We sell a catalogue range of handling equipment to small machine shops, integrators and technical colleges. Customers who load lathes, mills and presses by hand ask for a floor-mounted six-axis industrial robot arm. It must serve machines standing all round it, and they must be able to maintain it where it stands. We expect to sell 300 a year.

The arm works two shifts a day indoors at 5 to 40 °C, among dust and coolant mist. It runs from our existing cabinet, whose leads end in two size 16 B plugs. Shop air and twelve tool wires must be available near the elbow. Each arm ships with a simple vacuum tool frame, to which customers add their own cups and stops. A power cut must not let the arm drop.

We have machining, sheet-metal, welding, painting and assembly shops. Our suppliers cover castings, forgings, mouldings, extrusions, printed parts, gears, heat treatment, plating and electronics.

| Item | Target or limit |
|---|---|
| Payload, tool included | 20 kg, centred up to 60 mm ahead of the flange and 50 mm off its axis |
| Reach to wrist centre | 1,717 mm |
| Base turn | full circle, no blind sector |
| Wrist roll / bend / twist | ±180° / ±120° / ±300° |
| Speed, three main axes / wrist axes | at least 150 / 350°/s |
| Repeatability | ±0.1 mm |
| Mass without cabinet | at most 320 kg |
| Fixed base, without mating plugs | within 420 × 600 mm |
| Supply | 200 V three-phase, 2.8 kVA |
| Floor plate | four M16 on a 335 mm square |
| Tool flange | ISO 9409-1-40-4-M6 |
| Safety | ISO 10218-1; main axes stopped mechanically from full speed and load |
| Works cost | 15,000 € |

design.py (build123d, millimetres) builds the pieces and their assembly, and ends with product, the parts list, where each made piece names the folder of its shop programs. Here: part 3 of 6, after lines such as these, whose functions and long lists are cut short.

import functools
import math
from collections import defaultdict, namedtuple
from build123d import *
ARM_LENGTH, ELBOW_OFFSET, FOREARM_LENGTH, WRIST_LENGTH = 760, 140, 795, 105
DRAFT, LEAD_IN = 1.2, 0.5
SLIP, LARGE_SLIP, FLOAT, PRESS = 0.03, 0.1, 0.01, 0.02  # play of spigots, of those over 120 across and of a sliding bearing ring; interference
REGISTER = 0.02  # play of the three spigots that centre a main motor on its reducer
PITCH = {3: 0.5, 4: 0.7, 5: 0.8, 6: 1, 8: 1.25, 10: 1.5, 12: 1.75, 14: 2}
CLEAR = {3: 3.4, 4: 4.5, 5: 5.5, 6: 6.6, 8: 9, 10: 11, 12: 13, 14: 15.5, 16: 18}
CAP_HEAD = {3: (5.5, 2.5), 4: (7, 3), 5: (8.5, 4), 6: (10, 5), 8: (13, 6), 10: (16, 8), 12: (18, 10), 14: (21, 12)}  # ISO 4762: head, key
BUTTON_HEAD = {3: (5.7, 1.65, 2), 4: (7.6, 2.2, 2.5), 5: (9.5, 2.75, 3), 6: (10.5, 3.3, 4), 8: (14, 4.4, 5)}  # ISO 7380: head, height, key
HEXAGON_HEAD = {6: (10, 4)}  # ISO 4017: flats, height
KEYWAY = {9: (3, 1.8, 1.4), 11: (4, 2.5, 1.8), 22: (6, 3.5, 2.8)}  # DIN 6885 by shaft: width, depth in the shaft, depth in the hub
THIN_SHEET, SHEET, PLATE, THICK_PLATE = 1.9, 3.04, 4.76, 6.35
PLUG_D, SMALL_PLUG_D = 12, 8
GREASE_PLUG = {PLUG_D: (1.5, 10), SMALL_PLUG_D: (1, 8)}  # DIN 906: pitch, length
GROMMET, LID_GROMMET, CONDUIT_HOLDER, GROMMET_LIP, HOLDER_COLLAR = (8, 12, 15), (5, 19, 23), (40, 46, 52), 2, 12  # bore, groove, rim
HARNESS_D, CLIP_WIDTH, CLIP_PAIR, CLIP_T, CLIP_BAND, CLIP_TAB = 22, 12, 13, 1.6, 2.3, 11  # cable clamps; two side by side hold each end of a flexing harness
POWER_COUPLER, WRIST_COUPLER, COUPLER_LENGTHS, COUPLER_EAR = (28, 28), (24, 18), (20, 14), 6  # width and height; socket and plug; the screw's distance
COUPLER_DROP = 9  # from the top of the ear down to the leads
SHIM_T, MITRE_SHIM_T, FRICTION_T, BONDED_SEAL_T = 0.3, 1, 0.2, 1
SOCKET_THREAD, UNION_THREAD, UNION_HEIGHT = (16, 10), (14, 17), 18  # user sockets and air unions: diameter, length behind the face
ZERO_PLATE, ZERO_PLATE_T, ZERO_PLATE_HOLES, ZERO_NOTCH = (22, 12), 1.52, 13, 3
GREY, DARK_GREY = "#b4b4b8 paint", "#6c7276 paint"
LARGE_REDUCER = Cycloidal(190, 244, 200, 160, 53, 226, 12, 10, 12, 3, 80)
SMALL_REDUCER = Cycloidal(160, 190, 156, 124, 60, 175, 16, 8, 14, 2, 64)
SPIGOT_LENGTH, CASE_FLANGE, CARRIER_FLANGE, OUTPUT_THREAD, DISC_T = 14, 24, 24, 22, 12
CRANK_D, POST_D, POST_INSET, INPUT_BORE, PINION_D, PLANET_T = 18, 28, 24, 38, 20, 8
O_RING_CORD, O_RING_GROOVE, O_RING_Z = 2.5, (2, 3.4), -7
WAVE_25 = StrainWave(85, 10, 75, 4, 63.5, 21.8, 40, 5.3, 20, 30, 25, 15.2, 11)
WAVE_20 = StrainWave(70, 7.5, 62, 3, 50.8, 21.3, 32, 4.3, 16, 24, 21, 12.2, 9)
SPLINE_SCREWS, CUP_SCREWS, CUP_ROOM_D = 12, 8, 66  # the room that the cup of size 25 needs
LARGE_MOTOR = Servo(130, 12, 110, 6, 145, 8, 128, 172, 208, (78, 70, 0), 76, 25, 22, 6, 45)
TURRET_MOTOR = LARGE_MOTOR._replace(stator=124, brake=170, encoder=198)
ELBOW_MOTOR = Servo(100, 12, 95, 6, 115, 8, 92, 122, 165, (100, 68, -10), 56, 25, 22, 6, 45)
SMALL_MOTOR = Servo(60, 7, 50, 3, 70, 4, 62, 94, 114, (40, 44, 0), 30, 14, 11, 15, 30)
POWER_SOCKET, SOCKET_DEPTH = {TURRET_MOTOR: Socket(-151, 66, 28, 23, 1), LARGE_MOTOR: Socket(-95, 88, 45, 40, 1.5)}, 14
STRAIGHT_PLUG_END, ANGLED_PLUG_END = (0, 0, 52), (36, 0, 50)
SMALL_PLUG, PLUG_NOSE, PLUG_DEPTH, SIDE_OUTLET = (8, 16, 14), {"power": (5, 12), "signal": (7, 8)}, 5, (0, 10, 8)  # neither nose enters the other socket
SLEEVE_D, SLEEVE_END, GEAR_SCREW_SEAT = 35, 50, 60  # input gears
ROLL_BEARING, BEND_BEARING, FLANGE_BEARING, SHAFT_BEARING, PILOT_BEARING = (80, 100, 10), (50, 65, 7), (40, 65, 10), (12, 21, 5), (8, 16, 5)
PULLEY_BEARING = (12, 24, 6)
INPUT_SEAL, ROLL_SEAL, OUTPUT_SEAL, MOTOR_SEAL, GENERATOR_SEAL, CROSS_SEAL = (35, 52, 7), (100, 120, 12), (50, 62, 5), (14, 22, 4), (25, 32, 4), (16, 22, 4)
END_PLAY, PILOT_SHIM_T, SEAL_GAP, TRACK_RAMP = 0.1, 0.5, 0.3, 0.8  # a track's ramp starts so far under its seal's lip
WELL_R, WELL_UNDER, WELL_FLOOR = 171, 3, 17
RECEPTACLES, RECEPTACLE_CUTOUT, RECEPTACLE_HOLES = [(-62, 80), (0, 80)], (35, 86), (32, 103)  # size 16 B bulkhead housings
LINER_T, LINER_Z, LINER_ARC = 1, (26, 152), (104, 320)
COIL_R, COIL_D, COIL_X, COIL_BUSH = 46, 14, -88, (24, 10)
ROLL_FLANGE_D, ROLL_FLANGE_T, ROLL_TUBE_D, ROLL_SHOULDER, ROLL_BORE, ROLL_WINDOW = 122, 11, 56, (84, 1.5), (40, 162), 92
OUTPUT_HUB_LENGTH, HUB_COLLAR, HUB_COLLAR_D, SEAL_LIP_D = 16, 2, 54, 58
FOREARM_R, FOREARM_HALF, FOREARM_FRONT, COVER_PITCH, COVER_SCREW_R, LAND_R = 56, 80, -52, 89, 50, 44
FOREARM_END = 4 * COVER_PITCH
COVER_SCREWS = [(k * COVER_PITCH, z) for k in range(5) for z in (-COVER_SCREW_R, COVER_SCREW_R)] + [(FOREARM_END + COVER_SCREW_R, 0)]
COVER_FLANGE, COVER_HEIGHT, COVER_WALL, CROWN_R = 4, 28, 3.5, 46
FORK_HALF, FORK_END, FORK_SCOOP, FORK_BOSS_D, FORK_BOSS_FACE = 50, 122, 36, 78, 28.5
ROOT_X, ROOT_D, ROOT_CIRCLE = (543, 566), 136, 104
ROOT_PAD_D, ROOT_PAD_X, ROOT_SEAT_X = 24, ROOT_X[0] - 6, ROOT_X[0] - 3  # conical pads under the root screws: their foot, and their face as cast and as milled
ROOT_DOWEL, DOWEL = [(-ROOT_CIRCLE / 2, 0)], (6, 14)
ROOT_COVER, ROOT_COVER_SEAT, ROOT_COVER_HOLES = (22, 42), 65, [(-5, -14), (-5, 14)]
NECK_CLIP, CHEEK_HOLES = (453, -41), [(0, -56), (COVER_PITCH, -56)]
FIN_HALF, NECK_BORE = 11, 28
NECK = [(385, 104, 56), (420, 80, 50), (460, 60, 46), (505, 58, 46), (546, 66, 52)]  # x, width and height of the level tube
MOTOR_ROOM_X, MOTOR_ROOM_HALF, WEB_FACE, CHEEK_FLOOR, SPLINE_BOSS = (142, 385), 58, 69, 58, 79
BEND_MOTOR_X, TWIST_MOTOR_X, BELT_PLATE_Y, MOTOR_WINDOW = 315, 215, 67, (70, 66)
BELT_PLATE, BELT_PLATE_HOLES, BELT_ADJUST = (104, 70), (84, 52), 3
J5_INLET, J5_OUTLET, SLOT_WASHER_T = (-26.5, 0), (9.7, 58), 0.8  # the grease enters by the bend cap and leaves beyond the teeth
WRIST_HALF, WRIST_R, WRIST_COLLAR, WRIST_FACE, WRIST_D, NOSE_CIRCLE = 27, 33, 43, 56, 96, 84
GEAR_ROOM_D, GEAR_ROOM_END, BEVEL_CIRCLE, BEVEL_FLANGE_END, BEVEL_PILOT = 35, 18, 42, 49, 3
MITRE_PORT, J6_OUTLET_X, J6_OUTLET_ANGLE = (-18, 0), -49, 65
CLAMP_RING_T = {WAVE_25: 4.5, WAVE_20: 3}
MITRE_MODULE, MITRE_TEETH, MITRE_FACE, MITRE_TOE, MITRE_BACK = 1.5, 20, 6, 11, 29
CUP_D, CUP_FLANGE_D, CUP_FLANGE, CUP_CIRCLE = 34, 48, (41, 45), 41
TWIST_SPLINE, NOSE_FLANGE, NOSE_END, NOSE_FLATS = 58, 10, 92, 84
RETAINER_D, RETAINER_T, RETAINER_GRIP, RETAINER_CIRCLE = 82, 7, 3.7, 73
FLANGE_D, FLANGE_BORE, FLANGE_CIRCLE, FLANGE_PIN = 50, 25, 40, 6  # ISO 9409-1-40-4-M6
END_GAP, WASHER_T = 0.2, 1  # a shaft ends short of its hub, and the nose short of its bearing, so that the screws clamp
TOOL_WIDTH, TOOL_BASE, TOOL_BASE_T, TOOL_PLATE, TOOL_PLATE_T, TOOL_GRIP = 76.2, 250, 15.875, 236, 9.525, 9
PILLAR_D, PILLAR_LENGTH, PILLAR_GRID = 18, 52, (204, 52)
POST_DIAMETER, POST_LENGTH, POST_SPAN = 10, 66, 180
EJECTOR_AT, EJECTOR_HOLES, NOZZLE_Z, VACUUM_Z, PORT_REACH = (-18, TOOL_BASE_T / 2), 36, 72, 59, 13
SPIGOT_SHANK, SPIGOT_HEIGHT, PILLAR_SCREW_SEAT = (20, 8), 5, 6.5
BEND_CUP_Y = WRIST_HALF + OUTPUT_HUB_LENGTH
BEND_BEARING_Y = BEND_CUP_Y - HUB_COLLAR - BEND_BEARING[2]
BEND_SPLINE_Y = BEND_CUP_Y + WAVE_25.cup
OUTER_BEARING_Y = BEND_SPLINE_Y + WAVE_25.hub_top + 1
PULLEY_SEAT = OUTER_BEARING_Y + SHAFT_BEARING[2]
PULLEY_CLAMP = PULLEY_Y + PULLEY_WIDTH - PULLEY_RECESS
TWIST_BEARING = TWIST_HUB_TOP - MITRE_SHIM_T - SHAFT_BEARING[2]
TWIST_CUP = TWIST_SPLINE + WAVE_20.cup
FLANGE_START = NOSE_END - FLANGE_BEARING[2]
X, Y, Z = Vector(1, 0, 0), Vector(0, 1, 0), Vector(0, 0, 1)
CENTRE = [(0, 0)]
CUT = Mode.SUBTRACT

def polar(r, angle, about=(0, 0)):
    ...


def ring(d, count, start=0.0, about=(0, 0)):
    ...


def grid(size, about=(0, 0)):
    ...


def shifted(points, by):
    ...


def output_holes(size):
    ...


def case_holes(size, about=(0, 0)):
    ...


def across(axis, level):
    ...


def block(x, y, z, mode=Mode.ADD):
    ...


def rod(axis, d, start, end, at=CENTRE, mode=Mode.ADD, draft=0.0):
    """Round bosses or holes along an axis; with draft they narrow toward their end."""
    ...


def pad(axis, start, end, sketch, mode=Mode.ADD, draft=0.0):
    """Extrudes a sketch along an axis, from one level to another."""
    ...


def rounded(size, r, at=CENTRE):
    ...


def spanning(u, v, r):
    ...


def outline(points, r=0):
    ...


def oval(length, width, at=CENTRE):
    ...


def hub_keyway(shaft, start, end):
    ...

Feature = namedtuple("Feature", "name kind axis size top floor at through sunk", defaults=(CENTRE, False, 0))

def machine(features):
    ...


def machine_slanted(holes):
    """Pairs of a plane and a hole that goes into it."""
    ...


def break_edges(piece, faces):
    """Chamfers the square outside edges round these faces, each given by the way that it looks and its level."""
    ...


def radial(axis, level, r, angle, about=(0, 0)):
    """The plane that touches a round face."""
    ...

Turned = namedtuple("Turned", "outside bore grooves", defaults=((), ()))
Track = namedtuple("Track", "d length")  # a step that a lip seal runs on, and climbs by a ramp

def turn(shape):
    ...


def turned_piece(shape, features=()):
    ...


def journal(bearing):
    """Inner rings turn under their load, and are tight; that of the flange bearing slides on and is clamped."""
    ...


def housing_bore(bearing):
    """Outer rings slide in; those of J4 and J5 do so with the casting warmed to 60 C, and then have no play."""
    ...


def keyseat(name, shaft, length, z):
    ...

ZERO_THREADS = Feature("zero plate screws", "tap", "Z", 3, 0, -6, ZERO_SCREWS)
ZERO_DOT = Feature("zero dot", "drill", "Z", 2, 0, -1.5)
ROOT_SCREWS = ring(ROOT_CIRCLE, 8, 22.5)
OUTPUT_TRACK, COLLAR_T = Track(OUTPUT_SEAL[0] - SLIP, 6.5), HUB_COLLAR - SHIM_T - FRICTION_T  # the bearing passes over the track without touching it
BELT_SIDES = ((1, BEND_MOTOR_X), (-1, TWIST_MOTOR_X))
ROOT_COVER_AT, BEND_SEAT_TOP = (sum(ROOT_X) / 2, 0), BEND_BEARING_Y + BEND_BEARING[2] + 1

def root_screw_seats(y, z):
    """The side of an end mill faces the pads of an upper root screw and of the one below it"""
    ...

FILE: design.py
FOREARM_FEATURES = [
    Feature("circular spline seat", "seat", "Y", WAVE_25.d, SPLINE_BOSS, BEND_SPLINE_Y),
    Feature("room for the cup", "bore", "Y", CUP_ROOM_D, BEND_SPLINE_Y, BEND_SEAT_TOP),
    Feature("circular spline screws", "tap", "Y", 4, BEND_SPLINE_Y, BEND_SPLINE_Y - 11, ring(WAVE_25.circle, SPLINE_SCREWS)),
    Feature("way to the bearing", "bore", "Y", CUP_ROOM_D, -SPLINE_BOSS, -BEND_SEAT_TOP),
    *[feature for side, x in BELT_SIDES for feature in (
        Feature("J5 bearing seat", "seat", "Y", housing_bore(BEND_BEARING), side * BEND_SEAT_TOP, side * BEND_BEARING_Y),
        Feature("J5 seal seat", "seat", "Y", OUTPUT_SEAL[1], side * BEND_BEARING_Y, side * FORK_BOSS_FACE, CENTRE, True),
        Feature("motor plate seat", "pocket", "Y", (BELT_PLATE[0] + 12, BELT_PLATE[1] + 6, 9), side * WEB_FACE, side * BELT_PLATE_Y, [(x, 0)]),
        Feature("motor plate screws", "tap", "Y", 4, side * BELT_PLATE_Y, side * MOTOR_ROOM_HALF, grid(BELT_PLATE_HOLES, (x, 0)), True),
        Feature("cover screws", "tap", "Y", 4, side * FOREARM_HALF, side * (FOREARM_HALF - 10), COVER_SCREWS))],
    Feature("holes for hose clips", "tap", "Y", 4, FIN_HALF, -FIN_HALF, grid((12, 2 * NECK_CLIP[1]), (NECK_CLIP[0] + 6, 0)), True, sunk=2),
    Feature("seat of the root cover", "pocket", "Y", (44, 60, 9), ROOT_D / 2, ROOT_COVER_SEAT, [ROOT_COVER_AT]),
    Feature("root cover screws", "tap", "Y", 4, ROOT_COVER_SEAT, ROOT_COVER_SEAT - 8.5, shifted(ROOT_COVER_HOLES, ROOT_COVER_AT)),
    Feature("roll shaft seat", "seat", "X", ROLL_FLANGE_D, ROOT_X[1], ROOT_X[1] - ROLL_FLANGE_T),
    Feature("root screws", "drill", "X", CLEAR[8], ROOT_X[1] - ROLL_FLANGE_T, ROOT_SEAT_X, ROOT_SCREWS, True),
    *[root_screw_seats(y, z) for y, z in ROOT_SCREWS if z > 0],
    Feature("dowel hole", "ream", "X", DOWEL[0] + LARGE_SLIP, ROOT_X[1] - ROLL_FLANGE_T, ROOT_X[1] - ROLL_FLANGE_T - DOWEL[1] / 2 - 0.5, ROOT_DOWEL),
]
FOREARM_FACES = [("+Y", FOREARM_HALF), ("-Y", -FOREARM_HALF), ("+X", ROOT_X[1])]
FOREARM_JIG_FEATURES = [Feature("J5 grease outlet", "port", "Z", SMALL_PLUG_D, -FOREARM_R - 1, 4 - CUP_ROOM_D / 2, [J5_OUTLET]),
                        Feature("holes for cable guides", "tap", "Z", 4, FOREARM_R + 1, FOREARM_R - 7, CHEEK_HOLES)]
FOREARM_DOTS = [(radial("X", ROOT_X[1] - 3, ROOT_D / 2, 180), ZERO_DOT), (radial("Y", -FORK_BOSS_FACE - 3, FORK_BOSS_D / 2, 90), ZERO_DOT)]


def cover_outline(r):
    """The long oval of the forearm and its covers, r high each way, with a blunter front."""
    front = FOREARM_FRONT + FOREARM_R - r if r > CROWN_R else -r
    with BuildSketch() as side:
        with BuildLine():
            rear = ThreePointArc((FOREARM_END, -r), (FOREARM_END + r, 0), (FOREARM_END, r))
            Polyline(rear @ 1, (front, r), (front, -r), rear @ 0)
        make_face()
        fillet(side.vertices().group_by(Axis.X)[0], r - 8)
    return side.sketch

@functools.cache
def forearm_skin():
    middle_r = FOREARM_R + FOREARM_HALF * math.tan(math.radians(DRAFT))
    with BuildPart() as fin:
        pad("Y", 0, -FIN_HALF, spanning((FOREARM_END - 20, ROOT_X[0] + 10), (-FOREARM_R, FOREARM_R), 6), draft=DRAFT)
        fillet(fin.edges().group_by(Axis.Y)[0], 4)
    with BuildPart() as skin:
        pad("Y", 0, -FOREARM_HALF, cover_outline(middle_r), draft=DRAFT)
        add(fin.part)
        mirror(about=Plane.XZ)
        loft([across("X", x) * outline([(0, -h / 2 - 1), (w / 2, 3 - h / 2), (w / 2, h / 2 - 3), (0, h / 2 + 1), (-w / 2, h / 2 - 3), (-w / 2, 3 - h / 2)], 13) for x, w, h in NECK])
        rod("X", ROOT_D, *ROOT_X)
        rod("X", ROOT_PAD_D, ROOT_X[0], ROOT_PAD_X, ROOT_SCREWS, draft=45)
    return skin.part


@functools.cache
def forearm_room():
    """The gap of the fork, the hollows under the covers, the motor room and the way through the neck."""
    with BuildPart() as room:
        gap = [(-FOREARM_R - 4, FORK_SCOOP), (-25, 0), (25, 0), (FOREARM_R + 4, FORK_SCOOP)]
        loft([across("Z", z) * spanning((FOREARM_FRONT - 45, FORK_END + scoop), (-FORK_HALF, FORK_HALF), 38) for z, scoop in gap], ruled=True)
        for side in (1, -1):
            rod("Y", FORK_BOSS_D, side * FORK_BOSS_FACE, side * FORK_HALF, mode=CUT)
            top = side * (FOREARM_HALF + 10)
            pad("Y", side * SPLINE_BOSS, top, cover_outline(LAND_R))
            pad("Y", side * CHEEK_FLOOR, top, spanning((LAND_R + 8, FORK_END + 16), (-LAND_R, LAND_R), 10))
            pad("Y", side * WEB_FACE, top, spanning((FORK_END, FOREARM_END + 22), (4 - LAND_R, LAND_R - 4), 10))
        rod("Y", OUTPUT_SEAL[1] - 6, -FOREARM_HALF, FOREARM_HALF)
        pad("Y", -MOTOR_ROOM_HALF, MOTOR_ROOM_HALF, spanning(MOTOR_ROOM_X, (-LAND_R - 3, LAND_R + 3), 24))
        pad("Y", -FOREARM_HALF, FOREARM_HALF, rounded(MOTOR_WINDOW, 6, [(x, 0) for _, x in BELT_SIDES]))
        rod("X", NECK_BORE, FOREARM_END, ROOT_X[1] + 10)
    return room.part


def make_forearm():
    with BuildPart() as forearm:
        add(forearm_skin())
        add(forearm_room(), mode=CUT)
        machine(FOREARM_FEATURES + FOREARM_JIG_FEATURES)
        machine_slanted(FOREARM_DOTS)
        break_edges(forearm, FOREARM_FACES)
    return forearm.part


def make_root_cover():
    """It covers the seat for a hose bracket."""
    with BuildPart() as cover:
        pad("Z", 0, SHEET, rounded(ROOT_COVER, 1))
        rod("Z", CLEAR[4], 0, SHEET, ROOT_COVER_HOLES, CUT)
    return cover.part


COVER_FEATURES = [Feature("screw holes", "drill", "Z", CLEAR[4], 0, COVER_FLANGE, COVER_SCREWS, True)]


def crown(wall=0):
    with BuildPart() as form:
        pad("Z", -2, COVER_HEIGHT - wall, cover_outline(CROWN_R - wall), draft=2)
        fillet(form.edges().group_by(Axis.Z)[-1], 10 - wall)
    return form.part


def cover_skin(stock=0):
    with BuildPart() as skin:
        add(crown())
        pad("Z", -2, COVER_FLANGE, cover_outline(FOREARM_R), draft=2)
        pad("Z", COVER_HEIGHT, COVER_HEIGHT + 1, oval(104, 46, [(FOREARM_END / 2, 0)]), draft=20)  # the pad for the badge
        split(bisect_by=across("Z", -stock))
    return skin.part


def make_forearm_cover():
    """It is bedded on liquid sealant."""
    with BuildPart() as cover:
        add(cover_skin())
        add(crown(COVER_WALL), mode=CUT)
        machine(COVER_FEATURES)
    return cover.part


# J5 and J6 drives

BELT_PLATE_FEATURES = [Feature("motor screws", "tap", "Z", 4, PLATE, 0, ring(SMALL_MOTOR.circle, 4, 45), True)]


def make_slotted_motor_plate():
    with BuildPart() as plate:
        pad("Z", 0, PLATE, rounded(BELT_PLATE, 8))
        rod("Z", SMALL_MOTOR.spigot + 0.4, 0, PLATE, mode=CUT)
        pad("Z", 0, PLATE, oval(CLEAR[4] + 2 * BELT_ADJUST, CLEAR[4], grid(BELT_PLATE_HOLES)), CUT)
        machine(BELT_PLATE_FEATURES)
    return plate.part


def clamp_ring_shape(size):
    return Turned([(size.boss, CLAMP_RING_T[size])], [(size.bore + 0.4, CLAMP_RING_T[size])])


def clamp_ring_features(size):
    return [Feature("screw holes", "drill", "Z", CLEAR[size.screw], CLAMP_RING_T[size], 0, ring(size.boss_circle, CUP_SCREWS), True)]


def make_large_clamp_ring():
    return turned_piece(clamp_ring_shape(WAVE_25), clamp_ring_features(WAVE_25))


def make_small_clamp_ring():
    return turned_piece(clamp_ring_shape(WAVE_20), clamp_ring_features(WAVE_20))


SHAFT_BEARING_SEAT = (housing_bore(SHAFT_BEARING), SHAFT_BEARING[2])
CAP_Y, CAP_T, CAP_TOP = BEND_SPLINE_Y + WAVE_25.width, 5.5, PULLEY_SEAT + 1
BEND_CAP = Turned([(WAVE_25.d - SLIP, CAP_T), (WAVE_25.circle - 9, CAP_TOP - CAP_Y - CAP_T)],
                  [(CUP_ROOM_D, 1.5), (GENERATOR_SEAL[1], OUTER_BEARING_Y - CAP_Y - 1.5), SHAFT_BEARING_SEAT, (18, 1)])
BEND_CAP_FEATURES = [Feature("circular spline screws", "drill", "Z", CLEAR[4], CAP_T, 0, ring(WAVE_25.circle, SPLINE_SCREWS), True),
                     Feature("J5 grease inlet", "port", "Z", SMALL_PLUG_D, CAP_TOP - CAP_Y, -3, [J5_INLET], True)]


def make_bend_cap():
    return turned_piece(BEND_CAP, BEND_CAP_FEATURES)


PULLEY_END, MITRE_END = (11, PULLEY_CLAMP - PULLEY_SEAT), (11, MITRE_BACK - MITRE_TOE)
SHAFT_JOURNAL, SHAFT_SHOULDER_D = (journal(SHAFT_BEARING), SHAFT_BEARING[2] - END_GAP), 14.5
# Under load the wave generator pulls into the cup with 90 N: the circlip, the shaft's shoulder, the pilot bearing and its shim lead that into the hub.
CIRCLIP_GROOVE, CIRCLIP_T = (10.5, 1.1), 1  # DIN 471 for 11
SHAFT_START, KEY_LENGTH = MITRE_TOE + END_GAP, 8
PULLEY_KEY, MITRE_KEY, BEND_KEY, TWIST_KEY = PULLEY_SEAT + 5.5, 20, BEND_SPLINE_Y + 6, TWIST_SPLINE - 6


def end_thread(d, top, way):
    return Feature("end screw", "tap", "Z", d, top, top + way * 8.5)


BEND_SHAFT = Turned([(journal(PILOT_BEARING), PILOT_BEARING[2]), (10, 12), (11, OUTER_BEARING_Y - 1 - BEND_CUP_Y - PILOT_BEARING[2] - 12), (SHAFT_SHOULDER_D, 1),
                     SHAFT_JOURNAL, PULLEY_END], grooves=[(CIRCLIP_GROOVE[0], WAVE_25.cup - CIRCLIP_GROOVE[1] / 2, CIRCLIP_GROOVE[1])])
BEND_SHAFT_FEATURES = [keyseat("wave generator key", 11, KEY_LENGTH, BEND_KEY - BEND_CUP_Y), keyseat("pulley key", 11, KEY_LENGTH, PULLEY_KEY - BEND_CUP_Y),
                       end_thread(4, PULLEY_CLAMP - END_GAP - BEND_CUP_Y, -1)]


def make_bend_shaft():
    return turned_piece(BEND_SHAFT, BEND_SHAFT_FEATURES)


# The mitre gears' grease ends at a lip seal; the bearing beyond it, beside the belt, is sealed for life.
PULLEY_BEARING_Y, CROSS_TRACK = PULLEY_SEAT - PULLEY_BEARING[2], Track(CROSS_SEAL[0], 8)
CROSS_SEAL_Y = PULLEY_BEARING_Y - END_PLAY - SEAL_GAP
CROSS_SHAFT = Turned([MITRE_END, SHAFT_JOURNAL, (SHAFT_SHOULDER_D, PULLEY_BEARING_Y - CROSS_TRACK.length - MITRE_BACK - SHAFT_BEARING[2]), CROSS_TRACK,
                      (journal(PULLEY_BEARING), PULLEY_BEARING[2] - END_GAP), PULLEY_END])
CROSS_SHAFT_FEATURES = [keyseat("gear key", 11, KEY_LENGTH, MITRE_KEY - SHAFT_START), keyseat("pulley key", 11, KEY_LENGTH, PULLEY_KEY - SHAFT_START),
                        end_thread(4, 0, 1), end_thread(4, PULLEY_CLAMP - END_GAP - SHAFT_START, -1)]


def make_cross_shaft():
    return turned_piece(CROSS_SHAFT, CROSS_SHAFT_FEATURES)


TWIST_SHAFT = Turned([MITRE_END, SHAFT_JOURNAL, (SHAFT_SHOULDER_D, TWIST_BEARING - MITRE_BACK - SHAFT_BEARING[2]), SHAFT_JOURNAL, (WAVE_20.shaft, WAVE_20.hub_top + MITRE_SHIM_T)])
TWIST_SHAFT_FEATURES = [keyseat("gear key", 11, KEY_LENGTH, MITRE_KEY - SHAFT_START), keyseat("wave generator key", WAVE_20.shaft, KEY_LENGTH, TWIST_KEY - SHAFT_START),
                        end_thread(4, 0, 1), end_thread(3, TWIST_SPLINE - END_GAP - SHAFT_START, -1)]


def make_twist_shaft():
    return turned_piece(TWIST_SHAFT, TWIST_SHAFT_FEATURES)


COLLAR_Y, BEVEL_START = BEND_BEARING_Y + BEND_BEARING[2] + SHIM_T, WRIST_HALF - BEVEL_PILOT
BEVEL_HOUSING = Turned(
    [(GEAR_ROOM_D - SLIP, BEVEL_PILOT), OUTPUT_TRACK, (journal(BEND_BEARING), COLLAR_Y - WRIST_HALF - OUTPUT_TRACK.length), (HUB_COLLAR_D, BEVEL_FLANGE_END - COLLAR_Y),
     (32, PULLEY_SEAT - BEVEL_FLANGE_END)],
    [(25, BEVEL_PILOT), (housing_bore(SHAFT_BEARING), MITRE_BACK + SHAFT_BEARING[2] - WRIST_HALF), (18, CROSS_SEAL_Y - CROSS_SEAL[2] - MITRE_BACK - SHAFT_BEARING[2]),
     (CROSS_SEAL[1], CROSS_SEAL[2] + SEAL_GAP), (housing_bore(PULLEY_BEARING), PULLEY_BEARING[2] + END_PLAY)])
BEVEL_SCREWS = ring(BEVEL_CIRCLE, 6, 30)
BEVEL_HOUSING_FEATURES = [Feature("screw holes", "drill", "Z", CLEAR[4], BEVEL_PILOT, BEVEL_FLANGE_END - BEVEL_START, BEVEL_SCREWS, True)]


def make_bevel_housing():
    return turned_piece(BEVEL_HOUSING, BEVEL_HOUSING_FEATURES)


BEARING_CUP = Turned([(CUP_D - SLIP, CUP_FLANGE[0] - MITRE_BACK), (CUP_FLANGE_D, CUP_FLANGE[1] - CUP_FLANGE[0])],
                     [SHAFT_BEARING_SEAT, (18, TWIST_BEARING - MITRE_BACK - SHAFT_BEARING[2] - END_PLAY), (housing_bore(SHAFT_BEARING), CUP_FLANGE[1] - TWIST_BEARING + END_PLAY)])
BEARING_CUP_FEATURES = [Feature("screw holes", "drill", "Z", CLEAR[3], CUP_FLANGE[1] - MITRE_BACK, CUP_FLANGE[0] - MITRE_BACK, ring(CUP_CIRCLE, 4, 45), True)]


def make_bearing_cup():
    return turned_piece(BEARING_CUP, BEARING_CUP_FEATURES)


# Wrist

SPLINE_ROOM = TWIST_SPLINE - WAVE_20.width - 4
WRIST_FEATURES = [
    Feature("gear room", "seat", "Y", GEAR_ROOM_D, -WRIST_HALF, GEAR_ROOM_END),
    Feature("bevel housing screws", "tap", "Y", 4, -WRIST_HALF, 9.5 - WRIST_HALF, BEVEL_SCREWS),
    Feature("output hub pilot", "ream", "Y", WAVE_25.bore, GEAR_ROOM_END, WRIST_HALF, CENTRE, True),
    Feature("flexspline screws", "tap", "Y", 4, WRIST_HALF, GEAR_ROOM_END, ring(WAVE_25.boss_circle, CUP_SCREWS), True),
    Feature("circular spline seat", "seat", "X", WAVE_20.d, -WRIST_FACE, -SPLINE_ROOM),
    Feature("room for the cup's flange", "bore", "X", CUP_FLANGE_D + 1, -SPLINE_ROOM, -CUP_FLANGE[0]),
    Feature("bearing cup seat", "seat", "X", CUP_D, -CUP_FLANGE[0], -3),
    Feature("bearing cup screws", "tap", "X", 3, -CUP_FLANGE[0], 7 - CUP_FLANGE[0], ring(CUP_CIRCLE, 4, 45)),
    Feature("nose screws", "tap", "X", 5, -WRIST_FACE, -WRIST_COLLAR + 1, ring(NOSE_CIRCLE, 4), True),
]
MITRE_GREASE = [Feature("grease inlet and outlet of the mitre gears", "port", "Z", SMALL_PLUG_D, side * WRIST_R, side * (CUP_D / 2 - 2), [MITRE_PORT]) for side in (1, -1)]
J6_OUTLET = radial("X", J6_OUTLET_X, WRIST_D / 2, J6_OUTLET_ANGLE)
WRIST_SLANTED = [(J6_OUTLET, Feature("J6 grease outlet", "tap", "Z", 6, 0, -14, CENTRE, True)), (radial("Y", 3 - WRIST_HALF, WRIST_R - 0.5, 90), ZERO_DOT)]


def wrist_skin(stock=0):
    with BuildPart() as skin:
        pad("Y", 0, -WRIST_D, spanning((-WRIST_LENGTH, -WRIST_COLLAR), (-WRIST_D, WRIST_D), 5), draft=DRAFT)
        rod("X", WRIST_D, -WRIST_FACE - stock, 0, mode=Mode.INTERSECT)
        with BuildSketch(Plane.XZ):
            with BuildLine():
                back = ThreePointArc((0, -WRIST_R), (WRIST_R, 0), (0, WRIST_R))
                Polyline(back @ 1, (-WRIST_COLLAR - 5, WRIST_R), (-WRIST_COLLAR - 5, -WRIST_R), back @ 0)
            make_face()
        extrude(amount=WRIST_HALF + stock, taper=DRAFT)
        mirror(about=Plane.XZ)
    return skin.part


def make_wrist_body():
    with BuildPart() as body:
        add(wrist_skin())
        machine(WRIST_FEATURES + MITRE_GREASE)
        machine_slanted(WRIST_SLANTED)
    return body.part


NOSE_LENGTH, NOSE_RECESS = NOSE_END - END_GAP - WRIST_FACE, TWIST_SPLINE - WRIST_FACE
WRIST_NOSE = Turned([(WRIST_D, NOSE_FLANGE), (WRIST_D - 4, NOSE_LENGTH - NOSE_FLANGE)],
                    [(WAVE_20.d, NOSE_RECESS), (55, FLANGE_START - TWIST_SPLINE), (housing_bore(FLANGE_BEARING), FLANGE_BEARING[2] - END_GAP)])
NOSE_CORNERS = ring(NOSE_FLATS / math.cos(math.pi / 8), 8, 22.5)
NOSE_FLAT = Plane((*polar(NOSE_FLATS / 2, 45), 21), x_dir=Z, z_dir=(1, 1, 0))
NOSE_GREASE = Feature("J6 grease hole", "tap", "Z", 6, 0, -15, CENTRE, True)  # in that flat
NOSE_ZERO = Plane(radial("Z", NOSE_LENGTH - ZERO_PLATE[1] / 2, NOSE_FLATS / 2, 135).location * Rot(0, 0, -90))
NOSE_SLANTED = [(NOSE_FLAT, NOSE_GREASE), (NOSE_ZERO, ZERO_THREADS)]
RETAINER_SCREWS = ring(RETAINER_CIRCLE, 8, 22.5)
WRIST_NOSE_FEATURES = [
    Feature("circular spline screws", "tap", "Z", 3, NOSE_RECESS, NOSE_RECESS + 9.5, ring(WAVE_20.circle, SPLINE_SCREWS)),
    Feature("room for screw heads", "bore", "Z", 10, NOSE_LENGTH, NOSE_FLANGE - 1, ring(NOSE_CIRCLE, 4)),
    Feature("nose screws", "drill", "Z", CLEAR[5], NOSE_FLANGE - 1, 0, ring(NOSE_CIRCLE, 4), True),
    Feature("retainer screws", "tap", "Z", 3, NOSE_LENGTH, NOSE_LENGTH - 10, RETAINER_SCREWS),
]


def make_wrist_nose():
    with BuildPart() as nose:
        turn(WRIST_NOSE)
        with BuildSketch(across("Z", NOSE_FLANGE)):
            Circle(WRIST_D)
            Polygon(*NOSE_CORNERS, align=None, mode=CUT)
        extrude(amount=NOSE_LENGTH, mode=CUT)
        machine(WRIST_NOSE_FEATURES)
        machine_slanted(NOSE_SLANTED)
    return nose.part


RETAINER = Turned([(RETAINER_D, RETAINER_T)], [(56, 1.5), (OUTPUT_SEAL[1], RETAINER_T - 1.5)])
RETAINER_FEATURES = [Feature("counterbores", "bore", "Z", 6.5, RETAINER_T, RETAINER_GRIP, RETAINER_SCREWS),
                     Feature("screw holes", "drill", "Z", CLEAR[3], RETAINER_GRIP, 0, RETAINER_SCREWS, True),
                     ZERO_DOT._replace(top=RETAINER_T, floor=RETAINER_T + ZERO_DOT.floor, at=[(0, RETAINER_CIRCLE / 2)])]


def make_bearing_retainer():
    return turned_piece(RETAINER, RETAINER_FEATURES)


TWIST_PILOT, TWIST_HUB_D, TWIST_HUB_T = (WAVE_20.bore - SLIP, 4), 48, FLANGE_START - TWIST_CUP - 2 * FRICTION_T
TWIST_HUB = Turned([TWIST_PILOT, (TWIST_HUB_D, TWIST_HUB_T), TWIST_PILOT])
TWIST_HUB_FEATURES = [Feature("flexspline screws", "drill", "Z", CLEAR[3], TWIST_PILOT[1] + TWIST_HUB_T, TWIST_PILOT[1], ring(WAVE_20.boss_circle, CUP_SCREWS), True)]


def make_twist_hub():
    return turned_piece(TWIST_HUB, TWIST_HUB_FEATURES)


FLANGE_LENGTH = WRIST_LENGTH - FLANGE_START
FLANGE_DOWEL = [(0, FLANGE_CIRCLE / 2)]
TOOL_FLANGE = Turned([(journal(FLANGE_BEARING), FLANGE_BEARING[2] + SHIM_T), (FLANGE_D, FLANGE_LENGTH - FLANGE_BEARING[2] - SHIM_T)],
                     [(WAVE_20.bore, 5), (0, FLANGE_LENGTH - 11), (FLANGE_BORE, 6)])
TOOL_FLANGE_FEATURES = [
    Feature("flexspline screws", "tap", "Z", 3, 0, 8, ring(WAVE_20.boss_circle, CUP_SCREWS)),
    Feature("tool screws", "tap", "Z", 6, FLANGE_LENGTH, FLANGE_LENGTH - 9, ring(FLANGE_CIRCLE, 4, 45)),
    Feature("dowel hole", "ream", "Z", FLANGE_PIN, FLANGE_LENGTH, FLANGE_LENGTH - 7, FLANGE_DOWEL),
]


def make_tool_flange():
    return turned_piece(TOOL_FLANGE, TOOL_FLANGE_FEATURES)


# Tool

EJECTOR_SCREWS = ring(EJECTOR_HOLES, 2, 0, EJECTOR_AT)
POSTS = ring(POST_SPAN, 2, 0, (0, TOOL_PLATE_T / 2))
TOOL_BASE_FEATURES = [
    Feature("counterbores", "bore", "Z", 11, TOOL_BASE_T, TOOL_GRIP, ring(FLANGE_CIRCLE, 4, 45)),
    Feature("flange screws", "drill", "Z", CLEAR[6], TOOL_GRIP, 0, ring(FLANGE_CIRCLE, 4, 45), True),
    Feature("pillar screws", "drill", "Z", CLEAR[6], TOOL_BASE_T, 0, grid(PILLAR_GRID), True),
    Feature("heads of the pillar screws", "bore", "Z", 11, 0, PILLAR_SCREW_SEAT, grid(PILLAR_GRID)),
    Feature("spigot seat", "seat", "Z", SPIGOT_SHANK[0], 0, SPIGOT_SHANK[1] + 1),
    Feature("dowel hole", "ream", "Z", FLANGE_PIN + LARGE_SLIP, 0, DOWEL[1] / 2 + 0.5, FLANGE_DOWEL),
    Feature("ejector screws", "tap", "Y", 4, TOOL_WIDTH / 2, TOOL_WIDTH / 2 - 10, EJECTOR_SCREWS),
]
TOOL_PLATE_FEATURES = [
    Feature("pillar screws", "drill", "Z", CLEAR[6], TOOL_PLATE_T, 0, grid(PILLAR_GRID), True),
    Feature("post studs", "tap", "Y", 5, TOOL_WIDTH / 2, TOOL_WIDTH / 2 - 12, POSTS),
]


def flat_bar(length, thickness, features):
    with BuildPart() as bar:
        pad("Z", 0, thickness, outline(grid((length, TOOL_WIDTH))))
        machine(features)
    return bar.part


def make_tool_base():
    return flat_bar(TOOL_BASE, TOOL_BASE_T, TOOL_BASE_FEATURES)


def make_tool_plate():
    return flat_bar(TOOL_PLATE, TOOL_PLATE_T, TOOL_PLATE_FEATURES)


TOOL_SPIGOT = Turned([(FLANGE_BORE - REGISTER, SPIGOT_HEIGHT), (SPIGOT_SHANK[0] + 2 * PRESS, SPIGOT_SHANK[1])])


def make_tool_spigot():
    return turned_piece(TOOL_SPIGOT)


TOOL_PILLAR = Turned([(PILLAR_D, PILLAR_LENGTH)])
TOOL_PILLAR_FEATURES = [Feature("base screw", "tap", "Z", 6, 0, 13), Feature("plate screw", "tap", "Z", 6, PILLAR_LENGTH, PILLAR_LENGTH - 13)]


def make_tool_pillar():
    return turned_piece(TOOL_PILLAR, TOOL_PILLAR_FEATURES)


TOOL_POST = Turned([(POST_DIAMETER, POST_LENGTH)])
TOOL_POST_FEATURES = [Feature("stud", "tap", "Z", 5, 0, 12)]


def make_tool_post():
    return turned_piece(TOOL_POST, TOOL_POST_FEATURES)


# Standard parts. Each function gives the shape and its entry in the list of pieces.

Bought = namedtuple("Bought", "shape entry")


def bought(shape, name, material=None, finish=None, grams=None, **more):
    given = {"bought": name, "material": material, "finish": finish, "grams": grams, **more}
    return Bought(shape, {key: value for key, value in given.items() if value})


def threads(d, start, end, at=CENTRE, male=False, pitch=None):
    return [{"male": male, "d": d, "pitch": pitch or PITCH[d], "from": [*p, start], "to": [*p, end]} for p in at]


def hexagon(flats):
    return outline(ring(flats / math.cos(math.pi / 6), 6))


@functools.cache
def cap_screw(d, length, finish="blackened steel"):
    head, key = CAP_HEAD[d]
    with BuildPart() as screw:
        rod("Z", head, 0, d)
        chamfer(screw.edges().group_by(Axis.Z)[-1], d / 10)
        rod("Z", d, 0, -length)
        pad("Z", d, 0.45 * d, hexagon(key), CUT)
    return bought(screw.part, f"ISO4762 M{d}x{length}", finish=finish)


@functools.cache
def button_screw(d, length):
    head, height, key = BUTTON_HEAD[d]
    with BuildPart() as screw:
        with BuildSketch(Plane.XZ):
            with BuildLine():
                dome = ThreePointArc((head / 2, 0.15 * height), (0.38 * head, 0.65 * height), (0.2 * head, height))
                Polyline(dome @ 1, (0, height), (0, -length), (d / 2, -length), (d / 2, 0), (head / 2, 0), dome @ 0)
            make_face()
        revolve(axis=Axis.Z)
        pad("Z", height, 0.4 * height, hexagon(key), CUT)
    return bought(screw.part, f"ISO7380 M{d}x{length}", finish="zinc steel")


def hexagon_screw(d, length):
    with BuildPart() as screw:
        pad("Z", 0, HEXAGON_HEAD[d][1], hexagon(HEXAGON_HEAD[d][0]))
        rod("Z", d, 0, -length)
    return bought(screw.part, f"ISO4017 M{d}x{length}", finish="zinc steel")


def tube(bore, d, width):
    with BuildPart() as part:
        rod("Z", d, 0, width)
        if bore:
            rod("Z", bore, 0, width, mode=CUT)
    return part.part


def stud(d, length):
    with BuildPart() as part:
        rod("Z", d, 0, -length)
    return bought(part.part, f"ROD M{d}x{length}")


@functools.cache
def end_washer(d):
    return bought(tube(d + 0.3, 3 * d + 3, WASHER_T), f"large washer {d + 0.3} x {3 * d + 3} x {WASHER_T}", "steel", "zinc steel", 1)


@functools.cache
def parallel_key(shaft, length):
    """Lies on the +x side of a shaft along z."""
    width, depth, _ = KEYWAY[shaft]
    with BuildPart() as key:
        pad("X", shaft / 2 - depth, shaft / 2 - depth + width, Rot(0, 0, 90) * oval(length, width))
    return bought(key.part, f"parallel key DIN6885 A {width} x {width} x {length}", "steel C45", "bright steel", round(width * width * length * 0.0075, 1))


@functools.cache
def grease_plug(d=PLUG_D):
    pitch, length = GREASE_PLUG[d]
    with BuildPart() as plug:
        rod("Z", d, 0, -length)
        pad("Z", 0, -length / 2, hexagon(d / 2), CUT)
    return bought(plug.part, f"taper screw plug DIN906 M{d}x{pitch}, hexagon socket {d // 2}", "steel", "zinc steel", round(plug.part.volume * 0.0075),
                  threads=threads(d, 0, -length, male=True, pitch=pitch))


@functools.cache
def shim(bore, d, thickness=SHIM_T):
    """Chosen at assembly, up to 0.2 thinner or thicker."""
    shape = tube(bore + 0.1, d, thickness)
    return bought(shape, f"precision shim ring {bore} x {d} x {thickness}, from a set in steps of 0.05", "steel", "bright steel", round(shape.volume * 0.00785, 1))


@functools.cache
def friction_disc(size, d):
    with BuildPart() as disc:
        add(tube(size.bore + 0.2, d, FRICTION_T))
        rod("Z", CLEAR[size.screw], 0, FRICTION_T, ring(size.boss_circle, CUP_SCREWS), CUT)
    return bought(disc.part, f"diamond-coated friction shim {size.bore} x {d} x {FRICTION_T}, eight holes", "steel", "nickel", round(disc.part.volume * 0.00785, 1))


@functools.cache
def bonded_seal():
    return bought(tube(6.7, 11, BONDED_SEAL_T), "bonded seal M6, 6.7 x 11 x 1, nitrile, 400 bar", "steel", "zinc steel", 0.4)


def circlip():
    r, band, lug, gap = CIRCLIP_GROOVE[0] / 2, 1.8, 3.3, 2.4
    with BuildPart() as clip:
        with BuildSketch():
            Circle(r + lug)
            Rectangle(gap + 6, r + lug, align=(Align.CENTER, Align.MAX), mode=Mode.INTERSECT)
            Circle(r + band)
            Circle(r, mode=CUT)
            Rectangle(gap, r + lug, align=(Align.CENTER, Align.MAX), mode=CUT)
        extrude(amount=CIRCLIP_T)
        rod("Z", 1.5, 0, CIRCLIP_T, [polar(r + band, side * 22 - 90) for side in (-1, 1)], CUT)
    return bought(clip.part, "shaft circlip DIN 471 11 x 1, groove 10.5 x 1.1", "spring steel", "blackened steel", 0.5, flexible=True)


def eye_bolt():
    with BuildPart() as bolt:
        rod("Z", 30, 0, 10, draft=15)
        rod("Z", 12, 0, -20.5)
        with Locations(Plane.YZ.shift_origin((0, 0, 27.5))):
            Torus(21, 6)
    return bought(bolt.part, "eye bolt DIN580 M12, 340 kg", "steel", "zinc steel", 180, threads=threads(12, 0, -20.5, male=True))


def dowel():
    return bought(tube(0, *DOWEL), "ISO2338 %dx%d" % DOWEL)


@functools.cache
def bearing_ring(size, which, dry=False):
    bore, d, width = size
    shaft_bearing = "ball bearing 6801-2RS, 12 x 21 x 5, sealed, 1.9 kN" if dry else "BEARING 6801"  # outside a grease room it is greased for life
    names = {SHAFT_BEARING: shaft_bearing, PILOT_BEARING: "BEARING 688", BEND_BEARING: "thin section bearing 50 x 65 x 7, radial, sealed, C3, 6.1 kN",
             ROLL_BEARING: "thin section bearing 80 x 100 x 10, radial, sealed, C3, 15 kN", FLANGE_BEARING: "preloaded crossed roller bearing 40 x 65 x 10, 10.6 kN",
             PULLEY_BEARING: "ball bearing 6901-2RS, 12 x 24 x 6, sealed, 2.9 kN"}
    race = bore + (0.32 if bore < 20 else 0.48) * (d - bore)
    track = race + 0.2 * (d - bore)
    with BuildPart() as part:
        add(tube(bore, race, width) if which == "inner" else tube(race + 0.1, d, width))
        if bore >= 20:
            play, mode = (0, Mode.ADD) if which == "inner" else (0.02, CUT)
            with Locations((0, 0, 0.3 * width - play)):
                add(tube(race - 1, track + 5 * play, 0.4 * width + 2 * play), mode=mode)
    return bought(part.part, names[size], "bearing steel", "ground steel", round(part.part.volume * 0.0065, 1))


@functools.cache
def lip_seal(size):
    """The air side lies on z = 0."""
    r, outside, w = size[0] / 2, size[1] / 2, size[2]
    lip, case = min(1.2, 0.25 * (outside - r)), min(1.5, 0.3 * (outside - r))
    with BuildPart() as seal:
        revolve(Plane.XZ * outline([(r + lip, 0), (outside, 0), (outside, w), (outside - case, w), (outside - case, 1.6),
                                    (r + 2 * lip, 1.6), (r + 2 * lip, 0.9 * w), (r + lip, 0.9 * w), (r, 0.7 * w)]), Axis.Z)
    return bought(seal.part, f"radial shaft seal {'DIN3760 AS' if w > 4 else 'type G'} {size[0]} x {size[1]} x {w}, NBR", "rubber", "black rubber", round(seal.part.volume * 0.0035))


@functools.cache
def o_ring(seat):
    bore = seat - 2 * O_RING_GROOVE[0]
    with BuildPart() as seal:
        Torus((bore + O_RING_CORD) / 2, O_RING_CORD / 2)
    return bought(seal.part, f"ORING {bore}x{O_RING_CORD}", "rubber NBR")


@functools.cache
def cycloidal(size):
    """The parts of a two-stage cycloidal reducer; pins, lobes and teeth are drawn smooth, and discs and cranks ride with the carrier"""
    name, grams = {LARGE_REDUCER: ("cycloidal reducer 110E, 121 to 1, 1078 N m, with main bearings for 2940 N m", 17400),
                   SMALL_REDUCER: ("cycloidal reducer 40E, 121 to 1, 412 N m, with main bearings for 1666 N m", 9300)}[size]
    race, flange_z, end = size.carrier + 14, size.face - CARRIER_FLANGE, size.face - 4
    cranks, posts = ring(size.crank_circle, size.cranks, 180 / size.cranks), ring(size.carrier - 2 * POST_INSET, size.cranks)
    planet_d, planet_z = size.crank_circle - PINION_D - 0.6, size.face - 3 - PLANET_T
    with BuildPart() as case:
        rod("Z", size.spigot - REGISTER, -SPIGOT_LENGTH, 0)
        chamfer(case.edges().group_by(Axis.Z)[0], 1)
        rod("Z", size.flange, 0, CASE_FLANGE)
        rod("Z", size.barrel, CASE_FLANGE, end)
        rod("Z", race, -SPIGOT_LENGTH, end - 5, mode=CUT)
        rod("Z", size.carrier + 0.1, 0, end, mode=CUT)
        revolve(Plane.XZ * outline(grid((2 * O_RING_GROOVE[0], O_RING_GROOVE[1]), (size.spigot / 2, O_RING_Z))), Axis.Z, mode=CUT)
        rod("Z", CLEAR[size.screw], 0, CASE_FLANGE, case_holes(size), CUT)
    with BuildPart() as carrier:
        rod("Z", size.carrier - LARGE_SLIP, flange_z, size.face)
        chamfer(carrier.edges().group_by(Axis.Z)[-1], LEAD_IN)
        rod("Z", POST_D, 0, flange_z, posts)
        rod("Z", size.carrier - LARGE_SLIP, 2 - SPIGOT_LENGTH, 0)
        rod("Z", INPUT_BORE, -SPIGOT_LENGTH, size.face, mode=CUT)
        rod("Z", CRANK_D, -SPIGOT_LENGTH, size.face, cranks, CUT)
        rod("Z", planet_d + 3, planet_z - 1, size.face, cranks, CUT)
        rod("Z", size.output_screw, size.face, size.face - OUTPUT_THREAD, output_holes(size), CUT)
    with BuildPart() as disc:
        rod("Z", race - 2, 0, DISC_T)
        rod("Z", INPUT_BORE, 0, DISC_T, mode=CUT)
        rod("Z", CRANK_D, 0, DISC_T, cranks, CUT)
        rod("Z", POST_D + 4, 0, DISC_T, posts, CUT)
    with BuildPart() as crank:
        rod("Z", CRANK_D, 2 - SPIGOT_LENGTH, planet_z)
        rod("Z", planet_d, planet_z, planet_z + PLANET_T)
    parts = {"case": (case.part, 1), "carrier": (carrier.part, 1), "disc": (disc.part, 2), "crank": (crank.part, size.cranks), "bearing": (tube(size.carrier + 0.05, race, 11), 2)}
    volume = sum(shape.volume * count for shape, count in parts.values())
    tapped = {"carrier": threads(size.output_screw, size.face, size.face - OUTPUT_THREAD, output_holes(size))}
    return {key: bought(shape, name, "bearing steel", GREY if key == "case" else "ground steel", round(grams * shape.volume / volume), threads=tapped.get(key))
            for key, (shape, _) in parts.items()}

def input_gear(size, seat):
    """Comes with the reducer, cut to length; seat is the distance from the motor's flange to the case's."""
    end, tip = seat + size.face - 3, LARGE_MOTOR.tip
    with BuildPart() as gear:
        rod("Z", SLEEVE_D, LARGE_MOTOR.shoulder + 1, SLEEVE_END)
        chamfer(gear.edges().group_by(Axis.Z)[-1], 2)
        rod("Z", PINION_D, SLEEVE_END, end)
        rod("Z", LARGE_MOTOR.shaft, 0, tip, mode=CUT)
        hub_keyway(LARGE_MOTOR.shaft, 0, tip)
        rod("Z", CLEAR[6], tip, end, mode=CUT)
        rod("Z", 11.5, GEAR_SCREW_SEAT, end, mode=CUT)
    return bought(gear.part, cycloidal(size)["case"].entry["bought"], "case-hardened steel", "ground steel", round(gear.part.volume * 0.00785))


@functools.cache
def strain_wave(size):
    name, grams = {WAVE_25: ("strain wave reducer, cup component set 25, 80 to 1, 63 N m", (210, 84, 126)),
                   WAVE_20: ("strain wave reducer, cup component set 20, 50 to 1, 25 N m", (130, 56, 84))}[size]
    r, boss, low, wall = size.teeth_d / 2 - 0.2, size.boss / 2, -size.cup, 0.8
    with BuildPart() as spline:
        turn(Turned([(size.d - SLIP, size.width)], [(size.teeth_d + 0.1, size.width)]))
        rod("Z", CLEAR[size.screw], 0, size.width, ring(size.circle, SPLINE_SCREWS), CUT)
    with BuildPart() as cup:
        revolve(Plane.XZ * outline([(size.bore / 2, low), (boss, low), (boss, low + 1), (r - 3, low + 1), (r, low + 4), (r, size.width), (r - wall, size.width), (r - wall, low + 4.4),
                                    (r - 3.4, low + 1 + wall), (boss, low + 1 + wall), (boss, low + size.boss_t), (size.bore / 2, low + size.boss_t)]), Axis.Z)
        rod("Z", CLEAR[size.screw], low, 0, ring(size.boss_circle, CUP_SCREWS), CUT)
    with BuildPart() as generator:
        rod("Z", 2 * (r - wall - 0.2), 0, size.width - 0.3)
        revolve(Plane.XZ * outline(grid((3, 4), (r - 5, size.width))), Axis.Z, mode=CUT)
        rod("Z", size.hub, 0, size.hub_top)
        rod("Z", size.shaft, 0, size.hub_top, mode=CUT)
        hub_keyway(size.shaft, 0, size.hub_top)
    return {key: bought(part.part, name, "alloy steel", "bright steel", mass) for key, part, mass in zip(("spline", "cup", "generator"), (spline, cup, generator), grams)}


def motor_section(size):
    """The frame, notched at its corners for the screws; the large one has fins."""
    half, notch = size.frame / 2, size.frame - size.circle * math.sqrt(0.5) + 2 * size.screw + 1
    with BuildSketch() as section:
        Rectangle(size.frame, size.frame)
        with Locations(*grid((size.frame, size.frame))):
            RectangleRounded(notch, notch, size.screw, mode=CUT)
        if size is LARGE_MOTOR:
            with PolarLocations(half, 4), GridLocations(0, 7, 1, 11):
                Rectangle(14, 3.5, mode=CUT)
    return section.sketch


def small_socket(size, kind):
    """Where a small plug goes in: beside the encoder of a small motor, else in the side of the encoder or the brake."""
    if size is SMALL_MOTOR:
        return Plane((25 if kind == "signal" else -25, 0, -size.brake), x_dir=-X, z_dir=-Z).location
    if kind == "signal":
        return Plane((size.cap[0] / 2 + size.cap[2], -14, 14 - size.encoder), x_dir=Z, z_dir=X).location
    return Plane((-size.frame / 2, 0, 14 - size.brake), x_dir=Z, z_dir=-X).location


def plug_recess(size, kind):
    with Locations(small_socket(size, kind)):
        Box(*PLUG_NOSE[kind], 2 * PLUG_DEPTH, mode=CUT)


def power_socket(size):
    socket = POWER_SOCKET[size]
    rod("X", socket.d, size.rotor_d / 2 + 4, socket.end, [(0, socket.z)])
    rod("X", socket.thread, socket.end, socket.end - SOCKET_DEPTH, [(0, socket.z)], CUT)


@functools.cache
def servo(size):
    name, grams = {LARGE_MOTOR: ("AC servo motor 200 V, 2.4 kW, 11.5 N m at 2000 rpm, 4000 rpm at most, with 24 V spring brake 20 N m and absolute encoder", (6200, 2700, 1700, 400)),
                   TURRET_MOTOR: ("AC servo motor 200 V, 1.75 kW, 8.3 N m at 2000 rpm, 4000 rpm at most, with 24 V spring brake 20 N m and absolute encoder", (5000, 2200, 1700, 400)),
                   ELBOW_MOTOR: ("AC servo motor 200 V, 0.75 kW, 3.6 N m at 2000 rpm, 4000 rpm at most, with 24 V spring brake 7 N m and absolute encoder", (2900, 1200, 900, 400)),
                   SMALL_MOTOR: ("AC servo motor 200 V, 200 W, 0.64 N m at 3000 rpm, 6000 rpm at most, with 24 V spring brake 1.3 N m and absolute encoder", (640, 200, 380, 80))}[size]
    front, back, rear_journal = -size.flange_t - 4, 8 - size.stator, size.journal - 4
    with BuildPart() as stator:
        pad("Z", 0, -size.flange_t, outline(grid((size.frame, size.frame))))
        rod("Z", size.circle + 2.5 * size.screw, 0, -size.flange_t, mode=Mode.INTERSECT)
        pad("Z", -size.flange_t, -size.stator, motor_section(size))
        rod("Z", size.spigot - REGISTER, 0, size.spigot_h)
        rod("Z", CLEAR[size.screw], 0, -size.flange_t, ring(size.circle, 4, 45), CUT)
        rod("Z", size.rotor_d + 1, front + 1, -size.stator, mode=CUT)
        rod("Z", size.journal + 0.1, size.spigot_h, front, mode=CUT)
        if size is LARGE_MOTOR:
            power_socket(size)
    with BuildPart() as rotor:
        rod("Z", size.rotor_d, front, back)
        rod("Z", size.journal, front, size.shoulder)
        chamfer(rotor.edges().group_by(Axis.Z)[-1], LEAD_IN)
        rod("Z", rear_journal, back, -size.brake - 8)
        rod("Z", size.shaft, size.shoulder, size.tip)
        machine([keyseat("key", size.shaft, *motor_key(size))])
        screw = 4 if size is SMALL_MOTOR else 6
        rod("Z", screw, size.tip, size.tip - 3 * screw, mode=CUT)
    with BuildPart() as brake:
        if size in POWER_SOCKET:
            pad("Z", -size.stator, -size.stator - 5, motor_section(size))
            rod("Z", size.frame - 14, -size.stator, -size.brake)
            chamfer(brake.edges().group_by(Axis.Z)[0], 3)
            if size is TURRET_MOTOR:
                power_socket(size)
        else:
            pad("Z", -size.stator, -size.brake, motor_section(size))
            for kind in PLUG_NOSE if size is SMALL_MOTOR else ["power"]:
                plug_recess(size, kind)
        rod("Z", rear_journal + 0.1, -size.stator, -size.brake, mode=CUT)
    with BuildPart() as encoder:
        pad("Z", -size.brake, -size.encoder, rounded(size.cap[:2], 6, [(size.cap[2], 0)]))
        chamfer(encoder.edges().group_by(Axis.Z)[0], 2.5)
        rod("Z", rear_journal + 2, -size.brake, -size.brake - 10, mode=CUT)
        if size is not SMALL_MOTOR:
            rod("Z", 6, -size.encoder, -size.encoder - 2, grid((size.cap[0] - 16, size.cap[1] - 16), (size.cap[2], 0)))
            rod("Z", 12, -size.encoder, -size.encoder - 2)
            plug_recess(size, "signal")
    power = POWER_SOCKET.get(size)
    socket = power and [{"male": False, "d": power.thread, "pitch": power.pitch, "from": [power.end, 0, power.z], "to": [power.end - SOCKET_DEPTH, 0, power.z]}]
    return {"stator": bought(stator.part, name, "aluminium", "#8d8a80 paint" if size is LARGE_MOTOR else "black paint", grams[0], threads=size is LARGE_MOTOR and socket),
            "rotor": bought(rotor.part, name, "steel", "bright steel", grams[1], threads=threads(screw, size.tip, size.tip - 3 * screw)),
            "brake": bought(brake.part, name, "steel", "black paint", grams[2], threads=size is TURRET_MOTOR and socket),
            "encoder": bought(encoder.part, name, "aluminium", "black paint", grams[3])}


def motor_key(size):
    """Length and middle of the key on a motor's shaft."""
    return (KEY_LENGTH, 22) if size is SMALL_MOTOR else (25, 26)


@functools.cache
def small_plug(kind, angled=False):
    with BuildPart() as plug:
        pad("Z", 0, SMALL_PLUG[2], rounded(SMALL_PLUG[:2], 2))
        pad("Z", 0, -PLUG_DEPTH, outline(grid([side + PRESS for side in PLUG_NOSE[kind]])))
        if angled:
            rod("Y", 7, 0, SIDE_OUTLET[1], [SIDE_OUTLET[::2]])
    rating, colour = ("250 V 15 A", "black") if kind == "power" else ("30 V 1 A", "dark grey")
    return bought(plug.part, f"keyed latching {kind} plug, {'angled, ' * angled}6 poles, {rating}", "PBT", f"{colour} plastic", 4)


def straight_plug():
    socket = POWER_SOCKET[TURRET_MOTOR]
    with BuildPart() as plug:
        turn(Turned([(socket.d, 18), (24, 4), (26, 18), (20, STRAIGHT_PLUG_END[2] - 40)]))
        rod("Z", socket.thread, 0, -SOCKET_DEPTH)
    return bought(plug.part, "keyed circular power plug with M23 coupling nut, 6 poles, 630 V 30 A", "aluminium", "#4b4f38 paint", 110,
                  threads=threads(socket.thread, 0, -SOCKET_DEPTH, male=True, pitch=socket.pitch))


def angled_plug():
    socket, (reach, _, height) = POWER_SOCKET[LARGE_MOTOR], ANGLED_PLUG_END
    with BuildPart() as plug:
        turn(Turned([(socket.d, 16), (38, 5), (42, 9)]))
        with BuildSketch(across("Z", 30)):
            Circle(18)
        revolve(axis=Axis((height - 30, 0, 30), Y), revolution_arc=90)
        rod("X", 30, height - 30, reach, [(0, height)])
        rod("Z", socket.thread, 0, -SOCKET_DEPTH)
    return bought(plug.part, "keyed circular power plug, angled, with M40 coupling nut, 6 poles, 630 V 70 A", "aluminium", "#4b4f38 paint", 320,
                  threads=threads(socket.thread, 0, -SOCKET_DEPTH, male=True, pitch=socket.pitch))


def receptacle(name):
    """A size 16 B bulkhead housing with its insert and locking lever."""
    with BuildPart() as housing:
        pad("Z", 0, 4, rounded((43, 113), 4))
        pad("Z", 4, 27, rounded((41, 93), 4))
        pad("Z", 27, 14, rounded((35, 84), 2), CUT)
        pad("Z", 0, -14, rounded((33, 82), 2))
        pad("Z", 8, 20, rounded((7, 90), 2, [(23, 0)]))
        rod("Z", CLEAR[4], 0, 4, grid(RECEPTACLE_HOLES), CUT)
    return bought(housing.part, name, "aluminium", "black paint", 240)


@functools.cache
def air_union():
    d, length = UNION_THREAD
    with BuildPart() as fitting:
        pad("Z", 0, 5, hexagon(17))
        rod("Z", 12, 5, UNION_HEIGHT)
        rod("Z", d, 0, -length)
        rod("Z", 4.6, -length, UNION_HEIGHT, mode=CUT)
    return bought(fitting.part, "push-in bulkhead union M14x1 for 6 mm hose at both ends", "brass", "nickel", 28, threads=threads(d, 0, -length, male=True, pitch=1))


def grease_union():
    d, length = UNION_THREAD
    with BuildPart() as fitting:
        turn(Turned([(8, 9), (4.8, 3), (6.5, 4)]))
        pad("Z", 0, 5, hexagon(17))
        rod("Z", d, 0, -length)
        rod("Z", 2.5, -length, 14, mode=CUT)
    return bought(fitting.part, "bulkhead grease nipple M14x1 with a push-in end for 6 mm tube", "steel", "zinc steel", 28, threads=threads(d, 0, -length, male=True, pitch=1))


def grease_fitting():
    pitch, length = GREASE_PLUG[SMALL_PLUG_D]
    with BuildPart() as fitting:
        pad("Z", 0, UNION_HEIGHT, hexagon(12))
        rod("Z", SMALL_PLUG_D, 0, -length)
        rod("Z", 4, -length, UNION_HEIGHT, mode=CUT)
    return bought(fitting.part, "push-in fitting M8x1 for 6 mm grease tube, straight", "brass", "nickel", 14, threads=threads(SMALL_PLUG_D, 0, -length, male=True, pitch=pitch))


@functools.cache
def user_socket():
    d, length = SOCKET_THREAD
    with BuildPart() as socket:
        turn(Turned([(26, 4), (22, 8), (27, 16), (18, 6)]))
        rod("Z", d, 0, -length)
    return bought(socket.part, "circular panel socket M16, 12 poles, with dust cap", "aluminium", "#4b4f38 paint", 35, threads=threads(d, 0, -length, male=True, pitch=1))


@functools.cache
def panel_nut(d):
    with BuildPart() as nut:
        pad("Z", 0, 3, hexagon(d + 3))
        rod("Z", d, 0, 3, mode=CUT)
    return bought(nut.part, f"panel nut M{d}x1", "brass", "nickel", 3, threads=threads(d, 0, 3, pitch=1))


def grommet(size, wall):
    bore, groove, rim = size
    shape = turned_piece(Turned([(rim, GROMMET_LIP), (groove, wall), (rim, GROMMET_LIP)], [(bore, wall + 2 * GROMMET_LIP)]))
    return bought(shape, f"slit rubber grommet, bore {bore}, for a {groove} hole in a wall of {wall:.0f}", "rubber", "black rubber", round(shape.volume * 0.0012, 1))


def conduit_holder(wall):
    """Its ribs lock in the conduit's corrugation; its two halves are one solid"""
    bore, groove, rim = CONDUIT_HOLDER
    ribs = [(bore - 3, 1.2), (bore, 2.8)] * 3
    shape = turned_piece(Turned([(rim, GROMMET_LIP), (groove, wall), (rim, HOLDER_COLLAR)], [(bore, GROMMET_LIP + wall), *ribs]))
    return bought(shape, f"split ribbed rubber bush for {bore} mm corrugated conduit, for a {groove} hole in a wall of {wall:.0f}", "rubber", "black rubber", round(shape.volume * 0.0012, 1))


def coupler_axis(size):
    """x and z of the leads at a coupler."""
    return -COUPLER_EAR - size[0] / 2, CLIP_T - COUPLER_DROP


def coupler(size, half):
    """The socket hangs from a screw at the origin, beside its seat; the plug enters it from -y."""
    (socket, plug), (x, z) = COUPLER_LENGTHS, coupler_axis(size)
    nose = [(x + u, z + v) for u, v in grid([side - 6 + PRESS * (half == "plug") for side in size])]
    with BuildPart() as housing:
        if half == "socket":
            pad("Y", -socket / 2, socket / 2, rounded(size, 3, [(x, z)]))
            block((x, 5), (-6, 6), (0, CLIP_T))
            rod("Z", CLEAR[5], 0, CLIP_T, mode=CUT)
        else:
            pad("Y", -socket / 2, -socket / 2 - plug, rounded(size, 3, [(x, z)]))
        pad("Y", -socket / 2, PLUG_DEPTH - socket / 2, outline(nose), CUT if half == "socket" else Mode.ADD)
    poles = {POWER_COUPLER: "400 V, 8 poles 40 A and 4 brake poles 5 A", WRIST_COUPLER: "24 poles with a screened signal section, 250 V 8 A"}[size]
    return bought(housing.part, f"keyed latching in-line {half}, {poles}", "PBT", "black plastic", round(housing.part.volume * 0.0014))


def coil_bush():
    d, length = COIL_BUSH
    return bought(tube(COIL_D - 0.5, d + 0.4, length), f"split rubber strain relief bush for {COIL_D} mm cable in a {d} hole", "rubber", "black rubber", 2)


@functools.cache
def cable_clamp(d=HARNESS_D):
    """The screw is at the origin; the harness runs along y. Band and lining are one solid"""
    centre, half = (-d / 2 - CLIP_TAB, d / 2 + CLIP_BAND), CLIP_WIDTH / 2
    with BuildPart() as clip:
        block((centre[0], half), (-half, half), (0, CLIP_T))
        rod("Y", 2 * centre[1] - 0.2, -half, half, [centre])
        rod("Y", d, -half, half, [centre], CUT)
        rod("Z", 5.3, 0, CLIP_T, mode=CUT)
    return bought(clip.part, f"cushioned one-hole cable clamp, {d} mm, {CLIP_WIDTH} wide, for M5", "steel", "zinc steel", round(clip.part.volume * 0.0045))


def well_liner():
    with BuildPart() as strip:
        section = outline(grid((LINER_T, LINER_Z[1] - LINER_Z[0]), (WELL_R - LINER_T / 2, sum(LINER_Z) / 2)))
        revolve(Plane.XZ.rotated((0, 0, LINER_ARC[0])) * section, Axis.Z, LINER_ARC[1] - LINER_ARC[0])
    return bought(strip.part, f"self-adhesive polyamide sliding strip, {LINER_T} mm, cut to size", "PA6", "white plastic", round(strip.part.volume * 0.00114))
